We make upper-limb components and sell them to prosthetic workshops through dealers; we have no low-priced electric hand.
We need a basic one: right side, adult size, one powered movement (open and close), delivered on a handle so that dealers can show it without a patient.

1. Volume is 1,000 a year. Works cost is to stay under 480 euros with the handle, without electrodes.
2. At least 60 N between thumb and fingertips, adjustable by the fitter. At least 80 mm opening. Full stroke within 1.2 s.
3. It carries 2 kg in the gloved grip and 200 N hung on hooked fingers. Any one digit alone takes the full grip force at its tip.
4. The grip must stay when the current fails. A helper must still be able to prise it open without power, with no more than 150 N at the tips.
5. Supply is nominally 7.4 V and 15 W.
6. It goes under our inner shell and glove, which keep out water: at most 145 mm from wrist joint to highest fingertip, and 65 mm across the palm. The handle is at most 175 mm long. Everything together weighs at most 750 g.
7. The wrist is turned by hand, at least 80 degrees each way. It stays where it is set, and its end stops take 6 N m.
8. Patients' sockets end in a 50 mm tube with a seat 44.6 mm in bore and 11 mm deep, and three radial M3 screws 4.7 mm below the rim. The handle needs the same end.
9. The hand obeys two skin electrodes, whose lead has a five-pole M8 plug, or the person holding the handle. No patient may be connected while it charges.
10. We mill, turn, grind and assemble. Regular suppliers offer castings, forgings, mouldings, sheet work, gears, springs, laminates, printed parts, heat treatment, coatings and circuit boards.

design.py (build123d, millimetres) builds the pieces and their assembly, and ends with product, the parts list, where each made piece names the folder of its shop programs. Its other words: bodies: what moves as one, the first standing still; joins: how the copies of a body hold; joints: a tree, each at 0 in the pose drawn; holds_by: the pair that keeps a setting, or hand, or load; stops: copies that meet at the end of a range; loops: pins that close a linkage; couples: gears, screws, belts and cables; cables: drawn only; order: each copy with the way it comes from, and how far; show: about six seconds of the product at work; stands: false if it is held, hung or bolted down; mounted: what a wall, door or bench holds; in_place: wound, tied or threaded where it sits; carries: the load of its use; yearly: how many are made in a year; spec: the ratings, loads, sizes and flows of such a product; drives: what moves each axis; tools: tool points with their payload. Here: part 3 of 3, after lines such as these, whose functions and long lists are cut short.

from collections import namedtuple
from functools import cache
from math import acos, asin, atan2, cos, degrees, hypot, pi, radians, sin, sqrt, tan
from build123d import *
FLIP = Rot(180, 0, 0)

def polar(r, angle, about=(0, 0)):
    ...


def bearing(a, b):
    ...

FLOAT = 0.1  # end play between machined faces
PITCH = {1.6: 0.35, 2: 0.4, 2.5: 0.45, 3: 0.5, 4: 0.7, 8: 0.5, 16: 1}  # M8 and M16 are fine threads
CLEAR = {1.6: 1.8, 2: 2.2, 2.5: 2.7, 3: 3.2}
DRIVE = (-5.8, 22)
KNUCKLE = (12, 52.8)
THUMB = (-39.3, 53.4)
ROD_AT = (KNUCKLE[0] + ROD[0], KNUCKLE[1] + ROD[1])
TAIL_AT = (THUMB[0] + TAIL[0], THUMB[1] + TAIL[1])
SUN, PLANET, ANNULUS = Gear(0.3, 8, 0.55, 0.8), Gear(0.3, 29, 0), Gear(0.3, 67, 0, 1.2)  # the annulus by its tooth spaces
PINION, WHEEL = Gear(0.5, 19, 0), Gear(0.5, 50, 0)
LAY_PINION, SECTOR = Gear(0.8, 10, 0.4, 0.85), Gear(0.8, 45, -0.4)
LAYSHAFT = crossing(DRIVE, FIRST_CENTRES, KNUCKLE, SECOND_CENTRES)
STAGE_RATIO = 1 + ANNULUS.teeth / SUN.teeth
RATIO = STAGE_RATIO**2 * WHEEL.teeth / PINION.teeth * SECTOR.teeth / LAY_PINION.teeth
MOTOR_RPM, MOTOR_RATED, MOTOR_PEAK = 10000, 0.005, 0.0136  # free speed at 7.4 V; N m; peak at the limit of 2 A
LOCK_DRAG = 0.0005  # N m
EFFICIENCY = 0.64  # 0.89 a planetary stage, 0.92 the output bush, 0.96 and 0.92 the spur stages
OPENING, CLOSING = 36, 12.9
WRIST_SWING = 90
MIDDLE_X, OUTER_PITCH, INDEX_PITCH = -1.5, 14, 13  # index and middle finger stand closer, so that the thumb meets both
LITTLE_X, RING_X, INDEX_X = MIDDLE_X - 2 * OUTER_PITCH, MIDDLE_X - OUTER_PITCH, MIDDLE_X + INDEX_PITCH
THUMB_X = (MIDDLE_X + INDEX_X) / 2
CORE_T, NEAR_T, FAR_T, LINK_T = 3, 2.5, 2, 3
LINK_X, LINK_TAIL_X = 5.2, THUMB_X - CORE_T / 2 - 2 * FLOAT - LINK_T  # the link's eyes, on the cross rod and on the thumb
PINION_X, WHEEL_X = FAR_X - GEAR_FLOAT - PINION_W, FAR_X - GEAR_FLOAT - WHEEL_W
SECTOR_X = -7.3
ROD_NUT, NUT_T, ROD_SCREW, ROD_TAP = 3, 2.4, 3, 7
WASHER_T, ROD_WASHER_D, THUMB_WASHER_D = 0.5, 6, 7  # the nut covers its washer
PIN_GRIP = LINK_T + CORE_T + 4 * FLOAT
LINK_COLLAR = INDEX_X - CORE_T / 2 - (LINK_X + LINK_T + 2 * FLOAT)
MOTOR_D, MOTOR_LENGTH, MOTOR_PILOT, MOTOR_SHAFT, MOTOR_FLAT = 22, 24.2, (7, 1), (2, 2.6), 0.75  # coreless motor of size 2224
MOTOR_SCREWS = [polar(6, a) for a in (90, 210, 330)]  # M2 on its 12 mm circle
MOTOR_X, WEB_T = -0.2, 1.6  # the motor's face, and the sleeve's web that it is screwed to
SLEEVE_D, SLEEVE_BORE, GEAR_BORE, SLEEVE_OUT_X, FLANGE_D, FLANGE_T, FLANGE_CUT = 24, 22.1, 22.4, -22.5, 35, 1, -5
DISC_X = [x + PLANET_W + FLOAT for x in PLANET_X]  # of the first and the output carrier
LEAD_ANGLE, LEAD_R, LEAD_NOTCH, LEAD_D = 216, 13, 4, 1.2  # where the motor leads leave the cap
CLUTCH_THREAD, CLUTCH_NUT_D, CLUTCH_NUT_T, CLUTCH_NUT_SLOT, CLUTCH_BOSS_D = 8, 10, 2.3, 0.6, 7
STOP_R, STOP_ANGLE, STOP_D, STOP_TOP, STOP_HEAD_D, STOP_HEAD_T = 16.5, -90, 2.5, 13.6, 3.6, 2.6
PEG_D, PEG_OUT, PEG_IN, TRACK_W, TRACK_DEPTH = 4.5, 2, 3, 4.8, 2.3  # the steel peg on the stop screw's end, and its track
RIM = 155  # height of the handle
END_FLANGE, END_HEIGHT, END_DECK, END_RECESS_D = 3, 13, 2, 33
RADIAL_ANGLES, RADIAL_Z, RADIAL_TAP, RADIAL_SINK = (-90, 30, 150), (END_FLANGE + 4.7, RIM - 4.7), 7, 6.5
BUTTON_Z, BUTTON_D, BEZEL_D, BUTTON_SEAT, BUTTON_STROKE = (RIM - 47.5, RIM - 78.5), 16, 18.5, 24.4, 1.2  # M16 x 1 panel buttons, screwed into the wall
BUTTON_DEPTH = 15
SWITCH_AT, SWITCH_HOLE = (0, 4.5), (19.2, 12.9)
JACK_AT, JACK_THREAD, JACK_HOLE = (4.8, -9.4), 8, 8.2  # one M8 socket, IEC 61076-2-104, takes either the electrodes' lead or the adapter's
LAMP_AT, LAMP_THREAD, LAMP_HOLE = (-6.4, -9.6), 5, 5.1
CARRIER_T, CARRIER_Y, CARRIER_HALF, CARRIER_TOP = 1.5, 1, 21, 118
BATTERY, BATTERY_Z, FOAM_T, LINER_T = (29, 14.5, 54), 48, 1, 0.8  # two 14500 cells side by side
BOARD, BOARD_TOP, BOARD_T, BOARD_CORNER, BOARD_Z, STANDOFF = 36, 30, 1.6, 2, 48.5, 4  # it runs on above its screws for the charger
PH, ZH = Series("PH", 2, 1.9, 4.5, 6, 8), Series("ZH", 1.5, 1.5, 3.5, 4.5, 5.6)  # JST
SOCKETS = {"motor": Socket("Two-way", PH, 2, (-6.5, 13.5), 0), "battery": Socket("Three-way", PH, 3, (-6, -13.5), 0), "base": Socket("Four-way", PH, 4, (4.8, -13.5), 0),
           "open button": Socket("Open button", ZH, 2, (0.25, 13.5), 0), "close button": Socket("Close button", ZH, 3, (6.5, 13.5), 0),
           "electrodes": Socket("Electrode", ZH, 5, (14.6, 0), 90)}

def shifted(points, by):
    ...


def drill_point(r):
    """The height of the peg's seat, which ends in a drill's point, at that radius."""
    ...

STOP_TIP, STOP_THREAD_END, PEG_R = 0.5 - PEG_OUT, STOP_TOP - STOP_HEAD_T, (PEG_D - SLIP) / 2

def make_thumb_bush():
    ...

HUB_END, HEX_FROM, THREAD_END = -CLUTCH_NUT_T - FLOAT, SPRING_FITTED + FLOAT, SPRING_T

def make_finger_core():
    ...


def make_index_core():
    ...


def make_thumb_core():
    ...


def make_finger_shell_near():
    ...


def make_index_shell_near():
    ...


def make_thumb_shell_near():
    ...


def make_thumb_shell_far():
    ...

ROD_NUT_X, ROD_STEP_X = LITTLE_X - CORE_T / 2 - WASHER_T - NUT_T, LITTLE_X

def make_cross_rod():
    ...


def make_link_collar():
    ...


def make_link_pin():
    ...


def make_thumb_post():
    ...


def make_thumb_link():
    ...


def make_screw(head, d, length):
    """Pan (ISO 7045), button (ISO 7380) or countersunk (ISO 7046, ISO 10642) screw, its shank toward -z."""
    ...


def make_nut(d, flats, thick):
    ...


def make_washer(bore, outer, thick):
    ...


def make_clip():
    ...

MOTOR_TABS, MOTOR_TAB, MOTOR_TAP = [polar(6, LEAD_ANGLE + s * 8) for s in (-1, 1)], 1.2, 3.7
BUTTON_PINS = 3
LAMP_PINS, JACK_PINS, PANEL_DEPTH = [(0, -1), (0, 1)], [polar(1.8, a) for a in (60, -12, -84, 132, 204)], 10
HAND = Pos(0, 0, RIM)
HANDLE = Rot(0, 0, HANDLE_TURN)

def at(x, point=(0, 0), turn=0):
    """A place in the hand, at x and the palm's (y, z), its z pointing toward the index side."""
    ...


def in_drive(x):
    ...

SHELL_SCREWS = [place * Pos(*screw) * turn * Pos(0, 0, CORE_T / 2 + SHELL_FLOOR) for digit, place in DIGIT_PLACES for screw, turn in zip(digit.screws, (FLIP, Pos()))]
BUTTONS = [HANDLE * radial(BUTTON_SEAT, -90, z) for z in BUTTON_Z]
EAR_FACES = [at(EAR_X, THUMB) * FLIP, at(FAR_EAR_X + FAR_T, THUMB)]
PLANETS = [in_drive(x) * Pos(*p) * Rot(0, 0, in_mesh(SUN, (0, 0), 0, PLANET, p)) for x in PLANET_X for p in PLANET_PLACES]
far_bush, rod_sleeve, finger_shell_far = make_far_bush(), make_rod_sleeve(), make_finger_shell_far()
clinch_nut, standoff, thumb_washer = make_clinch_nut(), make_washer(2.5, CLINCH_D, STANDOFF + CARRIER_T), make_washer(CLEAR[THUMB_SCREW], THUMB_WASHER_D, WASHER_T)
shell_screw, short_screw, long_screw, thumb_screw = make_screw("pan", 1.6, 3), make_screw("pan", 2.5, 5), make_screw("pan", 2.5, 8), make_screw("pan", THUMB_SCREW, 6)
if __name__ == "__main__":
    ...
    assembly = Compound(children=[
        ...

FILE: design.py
        at(MIDDLE_X, KNUCKLE) * make_finger_core(),  # Finger core-1
        at(INDEX_X, KNUCKLE) * make_index_core(),  # Index core-1
        at(MIDDLE_X, KNUCKLE) * make_finger_shell_near(),  # Finger shell near-1
        at(INDEX_X, KNUCKLE) * make_index_shell_near(),  # Index shell near-1
        *[at(x, KNUCKLE) * finger_shell_far for x in (MIDDLE_X, INDEX_X)],  # Finger shell far
        *[place * shell_screw for place in SHELL_SCREWS],  # Shell screw
        at(0, ROD_AT) * make_cross_rod(),  # Cross rod-1
        at(ROD_NUT_X + NUT_T, ROD_AT) * make_washer(CLEAR[ROD_NUT], ROD_WASHER_D, WASHER_T),  # Rod washer-1
        at(ROD_NUT_X, ROD_AT) * make_nut(ROD_NUT, 5.5, NUT_T),  # Rod nut-1
        at(INDEX_X + CORE_T / 2, ROD_AT) * make_screw("button", ROD_SCREW, 6),  # Rod screw-1
        *[at(x + CORE_T / 2, ROD_AT) * rod_sleeve for x in (LITTLE_X, RING_X)],  # Rod sleeve
        at(INDEX_X - CORE_T / 2 - LINK_COLLAR, ROD_AT) * make_link_collar(),  # Link collar-1
        at(LINK_X, ROD_AT, bearing(ROD_AT, TAIL_AT)) * make_thumb_link(),  # Thumb link-1
        at(LINK_TAIL_X - FLOAT, TAIL_AT) * make_link_pin(),  # Link pin-1

        at(LINK_TAIL_X - FLOAT + PIN_GRIP, TAIL_AT, 120) * make_clip(),  # Pin clip-1
        at(THUMB_X, THUMB) * make_thumb_core(),  # Thumb core-1
        at(THUMB_X, THUMB) * make_thumb_shell_near(),  # Thumb shell near-1
        at(THUMB_X, THUMB) * make_thumb_shell_far(),  # Thumb shell far-1
        at(THUMB_X + CORE_T / 2, THUMB) * FLIP * make_thumb_bush(),  # Thumb bush-1
        at(0, THUMB) * make_thumb_post(),  # Thumb post-1
        *[place * thumb_washer for place in EAR_FACES],  # Thumb washer
        *[place * Pos(0, 0, WASHER_T) * thumb_screw for place in EAR_FACES],  # Thumb screw
    ])


# ================================================================ product
def spot(place, *point):
    return [round(v, 2) for v in (place * Pos(*point)).position]


def way(place, *direction):
    return [round(v, 3) for v in (place * Pos(*direction)).position - place.position]


def made(name, material, finish, *threads, **more):
    return {name: {"folder": name.lower().replace(" ", "_"), "material": material, "finish": finish, **more} | ({"threads": threads} if threads else {})}


def thread(male, d, start, end, point=(0, 0), pitch=None):
    return {"male": male, "d": d, "pitch": pitch or PITCH[d], "from": [*point, start], "to": [*point, end]}


def sunk_screw(length):
    return {"bought": f"countersunk cross-recess screw ISO 7046 M3 x {length}, A2", "material": "stainless steel 304", "finish": "stainless steel", "threads": [thread(True, 3, -1.5, -length)]}


def copies(name, *numbers):
    return [f"{name}-{n}" for n in numbers]


def put(names, side=None, travel=20):
    return {"put": [names] if isinstance(names, str) else names} | ({"from": list(side), "travel": travel} if side else {})


def hinge(name, on, moves, place):
    return {"name": name, "type": "hinge", "on": on, "moves": moves, "at": list(place.position), "axis": RADIAL}


def planetary(carrier, sun_body, sun):
    """The couples of one stage: its planets roll in the fixed annulus, its sun on the planets."""
    planets = STAGES[carrier]
    return [*({"follows": f"planet {n}", "drive": carrier, "ratio": -ANNULUS.teeth / PLANET.teeth, "between": [f"Planet-{n}", "Annulus-1"], "planet": True} for n in planets),
            {"follows": sun_body, "drive": carrier, "ratio": STAGE_RATIO, "between": [sun, f"Planet-{planets[0]}"], "planet": True}]


def digit_group(group, core, near, far, screw, screw_too):
    return {"group": group, "steps": [put(core), put(near, ULNAR), put(far, RADIAL), put(screw, ULNAR), put(screw_too, RADIAL)]}


def stage_group(group, carrier, numbers, *more):
    return {"group": group, "steps": [put(carrier), put(copies("Planet pin", *numbers), ULNAR), *more, put(copies("Planet", *numbers), ULNAR)]}


def in_handle(*stations):
    return [["handle", spot(HANDLE, *point), way(HANDLE, *direction)] for point, direction in stations]


def plug_pin(name, pin):
    """Where a wire enters that plug, in the handle's own frame."""
    _, series, ways, place, turn = SOCKETS[name]
    x, y = polar((pin - (ways + 1) / 2) * series.pitch, turn, place)
    return x, CARRIER_Y - STANDOFF - BOARD_T - series.plug_h, BOARD_Z + y


def wire(colour, *stations, d=1.1):
    return {"d": d, "finish": f"{colour} plastic", "through": in_handle(*stations)}


def into_plug(name, pin, rise):
    """The last quarter turn of a wire that comes along the tube, upward (1) or downward (-1)."""
    x, y, z = plug_pin(name, pin)
    return ((x, y - 4.2, z - rise * 4), (0, 0, rise)), ((x, y, z), (0, 1, 0))


def battery_wire(colour, pin):
    x, y, z = plug_pin("battery", pin)
    back, low = CARRIER_Y + CARRIER_T + 7, z - 8.5
    return wire(colour, ((x - 3, back, BATTERY_Z), (0, 0, -1)), ((x - 3, back, low + 5), (0, 0, -1)), ((x - 3, back - 5, low), (0, -1, 0)), ((x - 0.5, y, low), (0, -1, 0)), *into_plug("battery", pin, 1))


def switch_wire(colour, pin, side):
    x, y, z = plug_pin("base", pin)
    low = z - 8.5
    return wire(colour, ((side * 3.5, SWITCH_AT[1] - 2.4, low), (0, -1, 0)), ((x, y, low), (0, -1, 0)), *into_plug("base", pin, 1))


def lamp_wire(colour, pin, side):
    x, y, z = plug_pin("base", pin)
    tab = (*shifted(LAMP_PINS, LAMP_AT)[side > 0], END_HEIGHT - END_DECK + PANEL_DEPTH - 0.5)
    return wire(colour, (tab, (0.6, -0.1, 0.8)), ((x - 2.6 - 0.8 * (side < 0), y - 2.5, z - 9), (0.8, -0.45, 0.4)), *into_plug("base", pin, 1), d=0.8)


def jack_wire(colour, pin):
    """From a pin of the panel socket up beside the board, and in an arch over to its plug."""
    x, y, z = plug_pin("electrodes", pin)
    start, lane = (*shifted(JACK_PINS, JACK_AT)[pin - 1], END_HEIGHT - END_DECK + PANEL_DEPTH - 0.5), x - pin
    return wire(colour, (start, UP), ((lane, y - 4, z - 15), (0.3, -0.2, 1)), ((lane, y - 5.5, z - 4), UP), ((x, y, z), (0, 1, 0)), d=0.8)


def button_wire(colour, pin, button, lane):
    """From a button's terminal up into a service loop, down the side of the tube and across to its plug."""
    x, y, z = plug_pin(("open button", "close button")[button], pin)
    plane, depth, tab = BUTTON_DEPTH - BUTTON_SEAT - 1, y - 5, BUTTON_Z[button] + lane * BUTTON_PINS
    side, up, down, out, top = ((-1, 5.7, -16, -10.8, RIM - 24), (1, 9, 17.5, 13.8, RIM - 42))[button]
    beside, over = 0.7 * lane, top + 4 + 0.7 * lane * side
    loop = [((1.4, plane, tab), RADIAL), ((up - beside, plane, tab + 5), UP), ((up - beside, plane, top), UP), ((up + 4 * side, plane, over), (side, 0, 0)),
            ((down - 4 * side, plane, over), (side, 0, 0)), ((down + beside, plane, top), DOWN), ((down + beside, plane, top - 24), DOWN)]
    across = ((x + 4.5, depth, z + 1 - 1.2 * lane), ULNAR) if button else ((x - 4.5, depth - 0.5, z + 3 + lane), (1, 0, -0.4))
    return wire(colour, *loop, ((out + beside, y - 2.4, z + 8.5), (0, -0.5, -1)), across, ((x, y, z), (0, 1, 0)))


def motor_lead(colour, pin, lane):
    """From the motor's tab out of the cap, along the sleeve, under it, down the wrist, and through a service loop to the board."""
    angle, turn_x, bend_r = LEAD_ANGLE + 3.3 * lane, -2.4 - 0.75 * lane, 3 * LEAD_D + 0.1
    on_sleeve = lambda x, r, a: spot(HAND, x, *polar(r, a, DRIVE))
    tab_x, r = MOTOR_X - MOTOR_LENGTH - LEAD_D / 2 - 0.3, SLEEVE_D / 2 + LEAD_D / 2 + 0.3
    x, y, z = plug_pin("motor", pin)
    palm = [[spot(HAND, tab_x, *shifted([MOTOR_TABS[lane > 0]], DRIVE)[0]), [0, *polar(1, LEAD_ANGLE)]], [on_sleeve(tab_x, r - bend_r, LEAD_ANGLE + 4.8 * lane), [0, *polar(1, LEAD_ANGLE)]],
            [on_sleeve(tab_x + bend_r, r, angle), [1, 0, 0]], [on_sleeve(turn_x - 4.4, r, angle), [1, 0, 0]], [on_sleeve(turn_x, r, angle + 20), [0, *polar(1, angle + 110)]],
            [spot(HAND, turn_x + 0.6, -6, 8.4), [0.25, 1, -0.1]], [spot(HAND, -0.75 * lane, 0, 3), [0, 0, -1]], [spot(HAND, -0.75 * lane, 0, -16), [0, 0, -1]]]
    loop = [((across, -4.4 + 0.8 * lane, RIM - below), heading) for across, below, heading in (
        (1, 35, DOWN), (1, 62, DOWN), (-4, 67, ULNAR), (-9, 62, UP), (-9, 30, UP), (-14, 25, ULNAR), (-19, 30, DOWN), (-19, 56, DOWN))]
    handle = in_handle(*loop, ((-14.2 + 0.8 * lane, y + 1, z + 14), (0, -0.2, -1)), ((x - 3.5, y - 4.4, z + 2), (0.8, 0, -0.6)), ((x, y, z), (0, 1, 0)))
    return {"d": LEAD_D, "finish": f"{colour} plastic", "through": [["palm", *station] for station in palm] + handle}


RADIAL, ULNAR, UP, DOWN = (1, 0, 0), (-1, 0, 0), (0, 0, 1), (0, 0, -1)
FRONT, BACK = way(HANDLE, 0, -1, 0), way(HANDLE, 0, 1, 0)
ALU, STRONG_ALU, SHAFT_STEEL, GEAR_STEEL = "aluminium 6061-T6", "aluminium 7075-T6", "alloy steel 42CrMo4", "case-hardening steel 16MnCr5"
BLACK, BRIGHT, BLACK_STEEL, BLACK_PLASTIC = "#1f1f22 anodised", "stainless steel", "blackened steel", "#232326 plastic"
MOTOR = "coreless DC motor 22 x 24 mm (size 2224), 7.4 V 4 W, 10000 rpm, with a short flatted shaft"
BUTTON = "momentary push button 16 mm, stainless, 36 V 2 A"
GRIP_POINT = spot(HAND, THUMB_X, -31, 104)
PINCH = 77  # N at the tips with the motor at its limit, before the lock's drag; the trimmer sets 20 to 67
DIGIT_COPIES = {group: [core, near, far, *copies("Shell screw", 2 * k + 1, 2 * k + 2)] for k, (group, core, near, far) in enumerate((
    ("little finger", "Little core-1", "Little shell near-1", "Little shell far-1"), ("ring finger", "Ring core-1", "Ring shell near-1", "Ring shell far-1"),
    ("middle finger", "Finger core-1", "Finger shell near-1", "Finger shell far-1"), ("index finger", "Index core-1", "Index shell near-1", "Finger shell far-2"),
    ("thumb halves", "Thumb core-1", "Thumb shell near-1", "Thumb shell far-1")))}
SOCKET_COPIES, PLUG_COPIES = ([f"{socket.piece} {part}-1" for socket in SOCKETS.values()] for part in ("socket", "plug"))
STAGES = {"first carrier": (1, 2, 3), "pinion": (4, 5, 6)}  # the planets that each carries

product = {
    "name": "Single-motor electric prosthetic hand on its demonstration handle",
    "yearly": 1000,
    "pieces": {
        **made("Forearm tube", ALU, BLACK), **made("Wrist socket", "acetal (POM)", BLACK_PLASTIC), **made("End cap", "acetal (POM)", BLACK_PLASTIC),
        **made("Carrier", "aluminium 5052-H32", "aluminium"), **made("Battery clamp", "aluminium 5052-H32", "aluminium"), **made("Controller board", "FR4", "green"),
        **made("Wrist plate", ALU, BLACK), **made("Clamp ring", ALU, BLACK), **made("Stop peg", "stainless steel 303", BRIGHT, thread(False, STOP_D, -PEG_OUT, drill_point(STOP_D / 2))),
        **made("Lead bush", "acetal (POM)", BLACK_PLASTIC), **made("Stop screw", "brass C360", "brass", thread(True, STOP_D, STOP_TIP, STOP_THREAD_END - 1)),
        **made("Near cheek", "structural steel S355", BLACK_STEEL), **made("Far cheek", SHAFT_STEEL, BLACK_STEEL),
        **made("Motor plate", STRONG_ALU, BLACK), **made("Gear housing", ALU, BLACK), **made("Drive sleeve", ALU, BLACK), **made("Drive cap", "acetal (POM)", "#303034 plastic"),
        **{name: piece for bush in ("Knuckle", "Layshaft", "Far", "Thumb", "Output") for name, piece in made(f"{bush} bush", "phosphor bronze", "bronze").items()},
        **made("Lock ring", "bearing steel 100Cr6", "steel"), **made("Lock cam", SHAFT_STEEL, "steel"), **made("Lock fork", SHAFT_STEEL, "steel"),
        **made("Lock spring", "spring steel", "steel", flexible=True),
        **made("Thrust disc", "spring steel", "steel"), **made("Annulus", SHAFT_STEEL, "steel"), **made("Sun gear", GEAR_STEEL, "steel"), **made("Planet", GEAR_STEEL, "steel"),
        **made("First carrier", SHAFT_STEEL, "steel"), **made("Output carrier", SHAFT_STEEL, "steel"),
        **made("Drive pinion", GEAR_STEEL, BLACK_STEEL), **made("Gear wheel", GEAR_STEEL, BLACK_STEEL), **made("Layshaft", GEAR_STEEL, BLACK_STEEL), **made("Finger sector", GEAR_STEEL, BLACK_STEEL),
        **made("Clutch hub", GEAR_STEEL, BLACK_STEEL, thread(True, CLUTCH_THREAD, HUB_END, THREAD_END)), **made("Clutch plate", SHAFT_STEEL, BLACK_STEEL),
        **made("Clutch nut", SHAFT_STEEL, BLACK_STEEL, thread(False, CLUTCH_THREAD, 0, CLUTCH_NUT_T)),
        **made("Knuckle shaft", SHAFT_STEEL, BLACK_STEEL), **made("Knuckle cone", "steel C45", BLACK_STEEL),
        **made("Knuckle spacer", "acetal (POM)", BLACK_PLASTIC), **made("Hub spacer", "acetal (POM)", BLACK_PLASTIC),
        **made("Finger core", STRONG_ALU, BLACK), **made("Index core", STRONG_ALU, BLACK), **made("Thumb core", STRONG_ALU, BLACK),
        **made("Ring core", SHAFT_STEEL, BLACK_STEEL), **made("Little core", SHAFT_STEEL, BLACK_STEEL),
        **{name: piece for digit in ("Finger", "Ring", "Little", "Thumb") for side in ("near", "far") for name, piece in made(f"{digit} shell {side}", "ABS", BLACK_PLASTIC).items()},
        **made("Index shell near", "ABS", BLACK_PLASTIC),
        **made("Cross rod", SHAFT_STEEL, BLACK_STEEL), **made("Rod sleeve", "steel C45", BLACK_STEEL), **made("Link collar", "acetal (POM)", BLACK_PLASTIC),
        **made("Thumb link", "steel C45", BLACK_STEEL), **made("Link pin", GEAR_STEEL, BLACK_STEEL), **made("Thumb post", "stainless steel 420", BRIGHT),
        "Motor stator": {"bought": MOTOR, "material": "steel", "finish": "steel", "grams": 39, "threads": [thread(False, 2, 0, -MOTOR_TAP, p) for p in MOTOR_SCREWS]},
        "Motor rotor": {"bought": MOTOR, "material": "copper", "finish": "copper", "grams": 7},
        "Planet pin": {"bought": "hardened dowel pin ISO 8734 3 x 4", "material": "bearing steel 100Cr6", "finish": "steel"},
        "Clutch spring": {"bought": "disc spring to DIN 2093, 20 x 8.2 x 0.6, 1.3 high when free", "material": "spring steel", "finish": BLACK_STEEL},
        "Button body": {"bought": BUTTON, "material": "stainless steel 304", "finish": "chrome", "grams": 7, "threads": [thread(True, BUTTON_D, 0, -9.5)]},
        "Button plunger": {"bought": BUTTON, "material": "stainless steel 304", "finish": BRIGHT, "grams": 2},
        "Power switch": {"bought": "SWITCH rocker", "finish": BLACK_PLASTIC},
        "Charge lamp": {"bought": "panel indicator LED 3 mm in an M5 holder, yellow, 2 V 20 mA", "material": "brass", "finish": "chrome", "grams": 1, "threads": [thread(True, LAMP_THREAD, 0, -7, pitch=0.5)]},
        "Socket nut": {"bought": "panel nut M8 x 1", "material": "brass", "finish": "chrome", "threads": [thread(False, JACK_THREAD, 0, 2, pitch=1)]},
        "Electrode jack": {"bought": "keyed panel socket M8, 5 poles, 30 V 3 A", "material": "brass", "finish": "chrome", "grams": 5, "threads": [thread(True, JACK_THREAD, 0, -7, pitch=1)]},
        "Battery": {"bought": "lithium-ion battery pack 2S 7.4 V 900 mAh, two 14500 cells in a shrink sleeve, with protection circuit and thermistor", "material": "battery", "finish": "#2d5fb0 plastic", "grams": 44},
        "Battery liner": {"bought": "self-adhesive insulating pad 54 x 26 x 0.8", "material": "rubber EPDM", "finish": "black rubber", "grams": 1},
        "Foam pad": {"bought": "self-adhesive foam pad 45 x 12 x 1.5", "material": "foam", "finish": "dark grey foam", "grams": 0.2},
        **{f"{socket.piece} {part}": {"bought": f"keyed connector {part} JST {socket.series.name}, {socket.ways} ways, {2 if socket.series is PH else 1} A", "material": "PA6",
                                      "finish": "white plastic", "grams": 0.2} for socket in SOCKETS.values() for part in ("socket", "plug")},
        "Rod washer": {"bought": "small washer ISO 7092 M3, 3.2 x 6 x 0.5, 300 HV", "material": "steel", "finish": BLACK_STEEL},
        "Friction ring": {"bought": "ORING 26x3", "material": "rubber NBR"},
        "Tube screw": sunk_screw(8), "Cheek screw": sunk_screw(6), "Thumb screw": {"bought": "ISO7045 M3x6", "finish": BRIGHT},
        "Flange screw": {"bought": "hexagon socket button head screw M2 x 3, A2", "material": "stainless steel 304", "finish": BRIGHT, "threads": [thread(True, 2, 0, -3)]},
        **{name: {"bought": size} for name, size in {
            "Carrier screw": "ISO7045 M2.5x8", "Clamp screw": "ISO7045 M2.5x8", "Battery screw": "ISO7045 M2.5x5", "Board screw": "ISO7045 M2.5x5", "Standoff": "STANDOFF M2.5x5.5",
            "Clinch nut": "CLINCH M2.5", "Lamp nut": "ISO4035 M5x0.5", "Lock nut": "ISO4032 M2.5", "Rod nut": "ISO4032 M3", "Short dowel": "ISO2338 2x8",
            "Long dowel": "ISO2338 2x10", "Cheek dowel": "ISO2338 2x6", "Motor screw": "ISO10642 M2x4", "Thumb washer": "ISO7089 M3", "Pin clip": "DIN6799 3.2"}.items()},
        **{name: {"bought": size, "finish": BLACK_STEEL} for name, size in {
            "Plate screw": "ISO7380 M3x8", "Case screw": "ISO10642 M2.5x10", "Shell screw": "ISO7045 M1.6x3", "Rod screw": "ISO7380 M3x6"}.items()},
    },
    # The link pin and the spacers are free to turn, the lock's cam has 20 degrees of lost motion each way, and the wheel slips
    # on its clutch under overload; each is listed with the body that takes it along
    "bodies": {
        "handle": ["Forearm tube-1"],
        "open button": ["Button plunger-1"],
        "close button": ["Button plunger-2"],
        "palm": ["Wrist plate-1", "Friction ring-1", "Clamp ring-1", "Lead bush-1", *copies("Clamp screw", 1, 2, 3), "Stop screw-1", "Stop peg-1", "Lock nut-1", "Near cheek-1", *copies("Cheek screw", 1, 2),
                 "Motor plate-1", *copies("Plate screw", 1, 2), "Gear housing-1", "Short dowel-1", "Long dowel-1", "Cheek dowel-1", "Far cheek-1", *copies("Case screw", 1, 2, 3), "Knuckle bush-1",
                 "Layshaft bush-1", *copies("Far bush", 1, 2, 3), "Drive sleeve-1", *copies("Flange screw", 1, 2), "Drive cap-1", "Motor stator-1", *copies("Motor screw", 1, 2, 3), "Lock ring-1",
                 "Thrust disc-1", "Annulus-1", "Output bush-1", "Thumb post-1", *copies("Thumb washer", 1, 2), *copies("Thumb screw", 1, 2)],
        "rotor": ["Motor rotor-1", "Lock fork-1", "Lock spring-1", "Lock cam-1", "Sun gear-1"],
        "first carrier": ["First carrier-1", *copies("Planet pin", *STAGES["first carrier"]), "Sun gear-2"],
        "pinion": ["Output carrier-1", *copies("Planet pin", *STAGES["pinion"]), "Drive pinion-1"],
        **{f"planet {n}": [f"Planet-{n}"] for numbers in STAGES.values() for n in numbers},
        "layshaft": ["Layshaft-1", "Clutch hub-1", "Gear wheel-1", "Clutch plate-1", *copies("Clutch spring", 1, 2), "Clutch nut-1"],
        "fingers": ["Knuckle shaft-1", "Hub spacer-1", "Finger sector-1", "Knuckle cone-1", "Knuckle spacer-1", "Cross rod-1", "Rod washer-1", "Rod nut-1", "Rod screw-1",
                    *copies("Rod sleeve", 1, 2), "Link collar-1", *(copy for finger in ("little", "ring", "middle", "index") for copy in DIGIT_COPIES[f"{finger} finger"])],
        "link": ["Thumb link-1"],
        "thumb": [*DIGIT_COPIES["thumb halves"], "Thumb bush-1", "Link pin-1", "Pin clip-1"],
    },
    # Every metal thread has medium thread-locker. The rings and suns of the drive unit are bonded with retaining compound,
    # the shells to their cores and to each other with acrylic adhesive.
    "joins": [
        *[[bush, "Near cheek-1", "press"] for bush in ("Knuckle bush-1", "Layshaft bush-1")], *[[bush, "Far cheek-1", "press"] for bush in copies("Far bush", 1, 2, 3)],
        ["Thumb bush-1", "Thumb core-1", "press"], ["Short dowel-1", "Motor plate-1", "press"], ["Long dowel-1", "Motor plate-1", "press"], ["Cheek dowel-1", "Gear housing-1", "press"],
        *[[pin, carrier, "press"] for carrier, numbers in zip(("First carrier-1", "Output carrier-1"), STAGES.values()) for pin in copies("Planet pin", *numbers)],
        *[[ring, "Drive sleeve-1", "glue"] for ring in ("Lock ring-1", "Annulus-1", "Output bush-1")], ["Sun gear-1", "Lock cam-1", "glue"], ["Sun gear-2", "First carrier-1", "glue"],
        *[[a, b, "glue"] for core, near, far, *_ in DIGIT_COPIES.values() for a, b in ((near, core), (far, core), (near, far))],
        ["Drive cap-1", "Drive sleeve-1", "snap"], ["Pin clip-1", "Link pin-1", "snap"], ["Power switch-1", "End cap-1", "snap"],
        ["Foam pad-1", "Battery clamp-1", "glue"], ["Battery liner-1", "Carrier-1", "glue"],
        *[[copy, "Carrier-1", "press"] for copy in copies("Standoff", 1, 2, 3, 4) + copies("Clinch nut", 1, 2)],
        *[[socket, "Controller board-1", "solder"] for socket in SOCKET_COPIES], *[[plug, socket, "press"] for plug, socket in zip(PLUG_COPIES, SOCKET_COPIES)],
    ],
    "joints": [
        {"name": "wrist", "type": "hinge", "on": "handle", "moves": "palm", "at": [0, 0, RIM], "axis": UP, "range": [-WRIST_SWING, WRIST_SWING], "holds_by": ["Friction ring-1", "Wrist socket-1"]},
        hinge("grip", "palm", "fingers", at(MIDDLE_X, KNUCKLE)) | {"range": [-OPENING, CLOSING]},
        hinge("thumb", "palm", "thumb", at(THUMB_X, THUMB)),
        hinge("link", "fingers", "link", at(LINK_X + LINK_T / 2, ROD_AT)),
        hinge("layshaft", "palm", "layshaft", at(SECTOR_X, LAYSHAFT)),
        *[hinge(body, "palm", body, in_drive(x)) for body, x in (("pinion", PINION_X), ("first carrier", DISC_X[0]), ("rotor", MOTOR_X))],
        *[hinge(f"planet {n}", carrier, f"planet {n}", PLANETS[n - 1]) for carrier, numbers in STAGES.items() for n in numbers],
        *[{"name": name, "type": "slide", "on": "handle", "moves": name, "at": spot(place, 0, 0), "axis": BACK, "range": [0, BUTTON_STROKE]} for name, place in zip(("open button", "close button"), BUTTONS)],
    ],
    "stops": [*[{"joint": "wrist", "at": side * WRIST_SWING, "between": ["Stop peg-1", "Wrist socket-1"]} for side in (-1, 1)],
              {"joint": "grip", "at": -OPENING, "between": ["Rod sleeve-2", "Near cheek-1"]}, {"joint": "grip", "at": CLOSING, "between": ["Index shell near-1", "Thumb shell far-1"]}],
    "loops": [{"between": ["link", "thumb"], "at": list(at(LINK_TAIL_X + LINK_T / 2, TAIL_AT).position), "axis": RADIAL}],
    "couples": [
        {"follows": "layshaft", "drive": "grip", "ratio": -SECTOR.teeth / LAY_PINION.teeth, "between": ["Layshaft-1", "Finger sector-1"]},
        {"follows": "pinion", "drive": "layshaft", "ratio": -WHEEL.teeth / PINION.teeth, "between": ["Drive pinion-1", "Gear wheel-1"]},
        *planetary("pinion", "first carrier", "Sun gear-2"), *planetary("first carrier", "rotor", "Sun gear-1"),
    ],
    # The brake is the spring lock between motor and first sun: it keeps the grip without current, up to the torque of the clutch.
    "drives": [{"joint": "grip", "by": ["Motor stator-1", "Motor rotor-1"], "rated": round((MOTOR_RATED - LOCK_DRAG) * RATIO * EFFICIENCY, 1),
                "peak": round((MOTOR_PEAK - LOCK_DRAG) * RATIO * EFFICIENCY, 1), "speed": round(6 * MOTOR_RPM / RATIO), "brake": True}],
    # The payload is that of the hand in its cosmetic glove, at a friction of 0.7; the bare shells hold about half as much on a wide bottle.
    "tools": [{"on": "Index core-1", "at": GRIP_POINT, "payload_kg": 2}],
    # Battery rail, 7.4 V (6.5 to 8.4), 2 A at most: pack, battery plug, fuse F1, base plug, power switch (it cuts the drive), H-bridge Q1 to Q4.
    # Logic rail, 5 V, 30 mA: regulator U2, for the controller U1, the grip-force trimmer RV1, the sounder BZ1 and, by the electrode plug and the
    # panel socket, two skin electrodes. Their supply and both signals have a series resistor and a clamp diode.
    # Charging, from a 12 V adapter to IEC 60601-1: panel socket, electrode plug, step-down charger U3 (8.4 V, 0.3 A), fuse, pack. There is only
    # this one socket, so the electrodes must be unplugged to charge; U1 senses the adapter and locks the drive. Charging works with the hand switched
    # off, and the pack's thermistor stops it below 0 and above 50 C. The charge lamp, on the base plug, is lit until the pack is full.
    # Motor: from the bridge by the motor plug and two leads through the wrist. By the shunt R1, U1 keeps it under 2 A, and under 0.7 A in opening.
    # When a command ends, the bridge shorts the winding, and the fingers stand within 1 degree. So it does when the current rises by 60 mA on touching,
    # and U1 then builds up the set force at a creep. The trimmer lowers the closing speed with the force, so that the rotor's run-on stays under it.
    # There is no encoder: U1 counts the motor's running time, slows it before the open end, and finds the end from the current.
    # Open and close buttons: inputs of U1, each by its own plug and two wires.
    # U1 reads the pack's voltage: it sounds the charge in one to three beeps on switching on, and warns every minute below 7 V. Below 6.6 V it closes
    # no more and keeps the rest for opening. The hand never opens but on command: the lock keeps the grip.
    # The leads to motor and buttons are long enough to draw the board out of the tube.
    "cables": [
        motor_lead("red", 1, -1), motor_lead("#f0dcd4", 2, 1),
        battery_wire("red", 1), battery_wire("yellow", 2), battery_wire("black", 3),
        switch_wire("red", 1, -1), switch_wire("red", 2, 1), lamp_wire("orange", 3, -1), lamp_wire("black", 4, 1),
        button_wire("black", 1, 0, -1), button_wire("green", 2, 0, 1), button_wire("blue", 1, 1, 1), button_wire("black", 2, 1, -1),
        *[jack_wire(colour, pin) for pin, colour in enumerate(("brown", "white", "blue", "black", "grey"), 1)],
    ],
    # The motor's and the buttons' plugs go in last, with the base held at the tube's mouth; they are listed with the base
    # The lock spring passes over the fork's lip and is wound down until both tangs stand in one window, which keeps it at the ring's size.
    # The clutch is greased, run in and set on a torque gauge. The hand is built up from the near cheek, each shaft standing in its
    # bush; the plate screws are tightened last, when sleeve, thumb post and dowels have set the far side in line.
    "order": [
        *[digit_group(group, *names) for group, names in DIGIT_COPIES.items()],
        {"group": "thumb and link", "steps": [put("@thumb halves"), put("Thumb bush-1", RADIAL), put("Thumb link-1", ULNAR), put("Link pin-1", ULNAR), put("Pin clip-1", (0, *polar(1, 300)), 8)]},
        {"group": "gripper", "steps": [
            put("Knuckle shaft-1"), put("@middle finger", ULNAR, 35), put("Finger sector-1", ULNAR, 30), put("Hub spacer-1", RADIAL, 25), put("Cross rod-1", RADIAL, 60), put("@thumb and link", RADIAL),
            put("Link collar-1", RADIAL), put("@index finger", RADIAL), put("Rod screw-1", RADIAL)]},
        {"group": "fork", "steps": [put("Lock fork-1"), put("Lock spring-1") | {"in_place": "wound"}]},
        {"group": "cam", "steps": [put("Lock cam-1"), put("Sun gear-1", RADIAL)]},
        stage_group("first stage", "First carrier-1", STAGES["first carrier"], put("Sun gear-2", RADIAL)), stage_group("second stage", "Output carrier-1", STAGES["pinion"]),
        {"group": "drive", "steps": [
            put("Drive sleeve-1"), put(["Motor stator-1", "Motor rotor-1"], ULNAR, 35),
            *[put(names, RADIAL) for names in (copies("Motor screw", 1, 2, 3), "Lock ring-1", "@fork", "@cam", "Thrust disc-1", "Annulus-1", "@first stage", "@second stage", "Output bush-1")]]},
        {"group": "clutch", "steps": [put("Clutch hub-1"), *[put(name, ULNAR) for name in ("Gear wheel-1", "Clutch plate-1", *copies("Clutch spring", 2, 1), "Clutch nut-1", "Layshaft-1")]]},
        {"group": "near side", "steps": [put("Near cheek-1"), put("Knuckle bush-1", ULNAR), put("Layshaft bush-1", RADIAL), put("Thumb post-1", RADIAL), put("Thumb washer-1", ULNAR), put("Thumb screw-1", ULNAR)]},
        {"group": "plate", "steps": [put("Motor plate-1"), put(["Short dowel-1", "Long dowel-1"], RADIAL)]},
        {"group": "housing", "steps": [put("Gear housing-1"), put("Cheek dowel-1", RADIAL)]},
        {"group": "far side", "steps": [put("Far cheek-1"), put(copies("Far bush", 1, 2), RADIAL), put("Far bush-3", ULNAR)]},
        {"group": "stop", "steps": [put("Stop screw-1"), put("Lock nut-1", DOWN)]},
        {"group": "hand", "steps": [
            put("Wrist plate-1"), put("Stop peg-1", DOWN), put("@stop", UP), put("@near side", ULNAR, 30), put(copies("Cheek screw", 1, 2), ULNAR), put("@drive", ULNAR, 50),
            put(copies("Flange screw", 1, 2), ULNAR), put("@gripper", RADIAL, 60), put("@plate", RADIAL), put(copies("Plate screw", 1, 2), RADIAL), put("@clutch", RADIAL, 40),
            put("Drive pinion-1", RADIAL), put("@housing", RADIAL), put("@far side", RADIAL), put(copies("Case screw", 1, 2, 3), RADIAL), put("Thumb washer-2", RADIAL), put("Thumb screw-2", RADIAL),
            put(["Knuckle spacer-1", "Rod sleeve-2"], ULNAR, 35), put("@ring finger", ULNAR, 30), put(["Knuckle cone-1", "Rod sleeve-1"], ULNAR), put("@little finger", ULNAR),
            put("Rod washer-1", ULNAR), put("Rod nut-1", ULNAR), put("Drive cap-1", ULNAR),
            put("Wrist socket-1", DOWN), put("Friction ring-1", DOWN), put("Lead bush-1", DOWN, 25), put("Clamp ring-1", DOWN), put(copies("Clamp screw", 1, 2, 3), DOWN)]},
        {"group": "board", "steps": [put("Controller board-1"), put(SOCKET_COPIES, FRONT)]},
        {"group": "clamp", "steps": [put("Battery clamp-1"), put("Foam pad-1", FRONT)]},
        {"group": "carrier", "steps": [put("Carrier-1"), put(copies("Standoff", 1, 2, 3, 4), BACK), put(copies("Clinch nut", 1, 2), FRONT), put("Battery liner-1", BACK)]},
        {"group": "base", "steps": [
            put("End cap-1"), put("Electrode jack-1", DOWN, 30), put("Socket nut-1", UP), put("Charge lamp-1", DOWN, 30), put("Lamp nut-1", UP), put("Power switch-1", DOWN, 30),
            put("@carrier", UP, 30), put(copies("Carrier screw", 1, 2), UP), put("Battery-1", BACK), put("@clamp", BACK), put(copies("Battery screw", 1, 2), BACK), put("@board", FRONT),
            put(copies("Board screw", 1, 2, 3, 4), FRONT), put(PLUG_COPIES, FRONT)]},
        put("Forearm tube-1"),
        *[put([f"Button body-{n}", f"Button plunger-{n}"], FRONT) for n in (1, 2)],
        put("@hand", UP, 30), put("@base", DOWN, 125),
        *[put(copies("Tube screw", k + 1, k + 4), way(HANDLE, *polar(1, a), 0)) for k, a in enumerate(RADIAL_ANGLES)],
    ],
    "show": [
        {"move": {"open button": BUTTON_STROKE}, "seconds": 0.2}, {"move": {"grip": -OPENING}, "seconds": 1}, {"move": {"open button": 0, "wrist": -60}, "seconds": 1},
        {"move": {"close button": BUTTON_STROKE}, "seconds": 0.2}, {"move": {"grip": CLOSING}, "seconds": 1.1}, {"move": {"close button": 0, "wrist": 45}, "seconds": 1.4},
        {"move": {"grip": 0, "wrist": 0}, "seconds": 1},
    ],
    "carries": [{"on": ["Finger core-1", "Index core-1"], "newtons": 200, "way": UP}],
    # The handle is held in the hand, not bolted down
    "stands": False,
    "mounted": ["Forearm tube-1"],
    "spec": {"grams": 590, "volts": 7.4, "watts": 15, "loads": [
        {"on": "Thumb core-1", "newtons": PINCH, "way": [0, -0.9, -0.44], "at": spot(at(THUMB_X, THUMB), -21.4, 43)},
        *[{"on": core, "newtons": PINCH, "way": [0, 0.7, 0.7], "at": spot(at(x, KNUCKLE), *tip)}
          for core, x, tip in (("Index core-1", INDEX_X, (-42, 55)), ("Ring core-1", RING_X, (-40, 55)), ("Little core-1", LITTLE_X, (-33.5, 49)))],
        {"joint": "wrist", "newton_metres": 6}]},
}
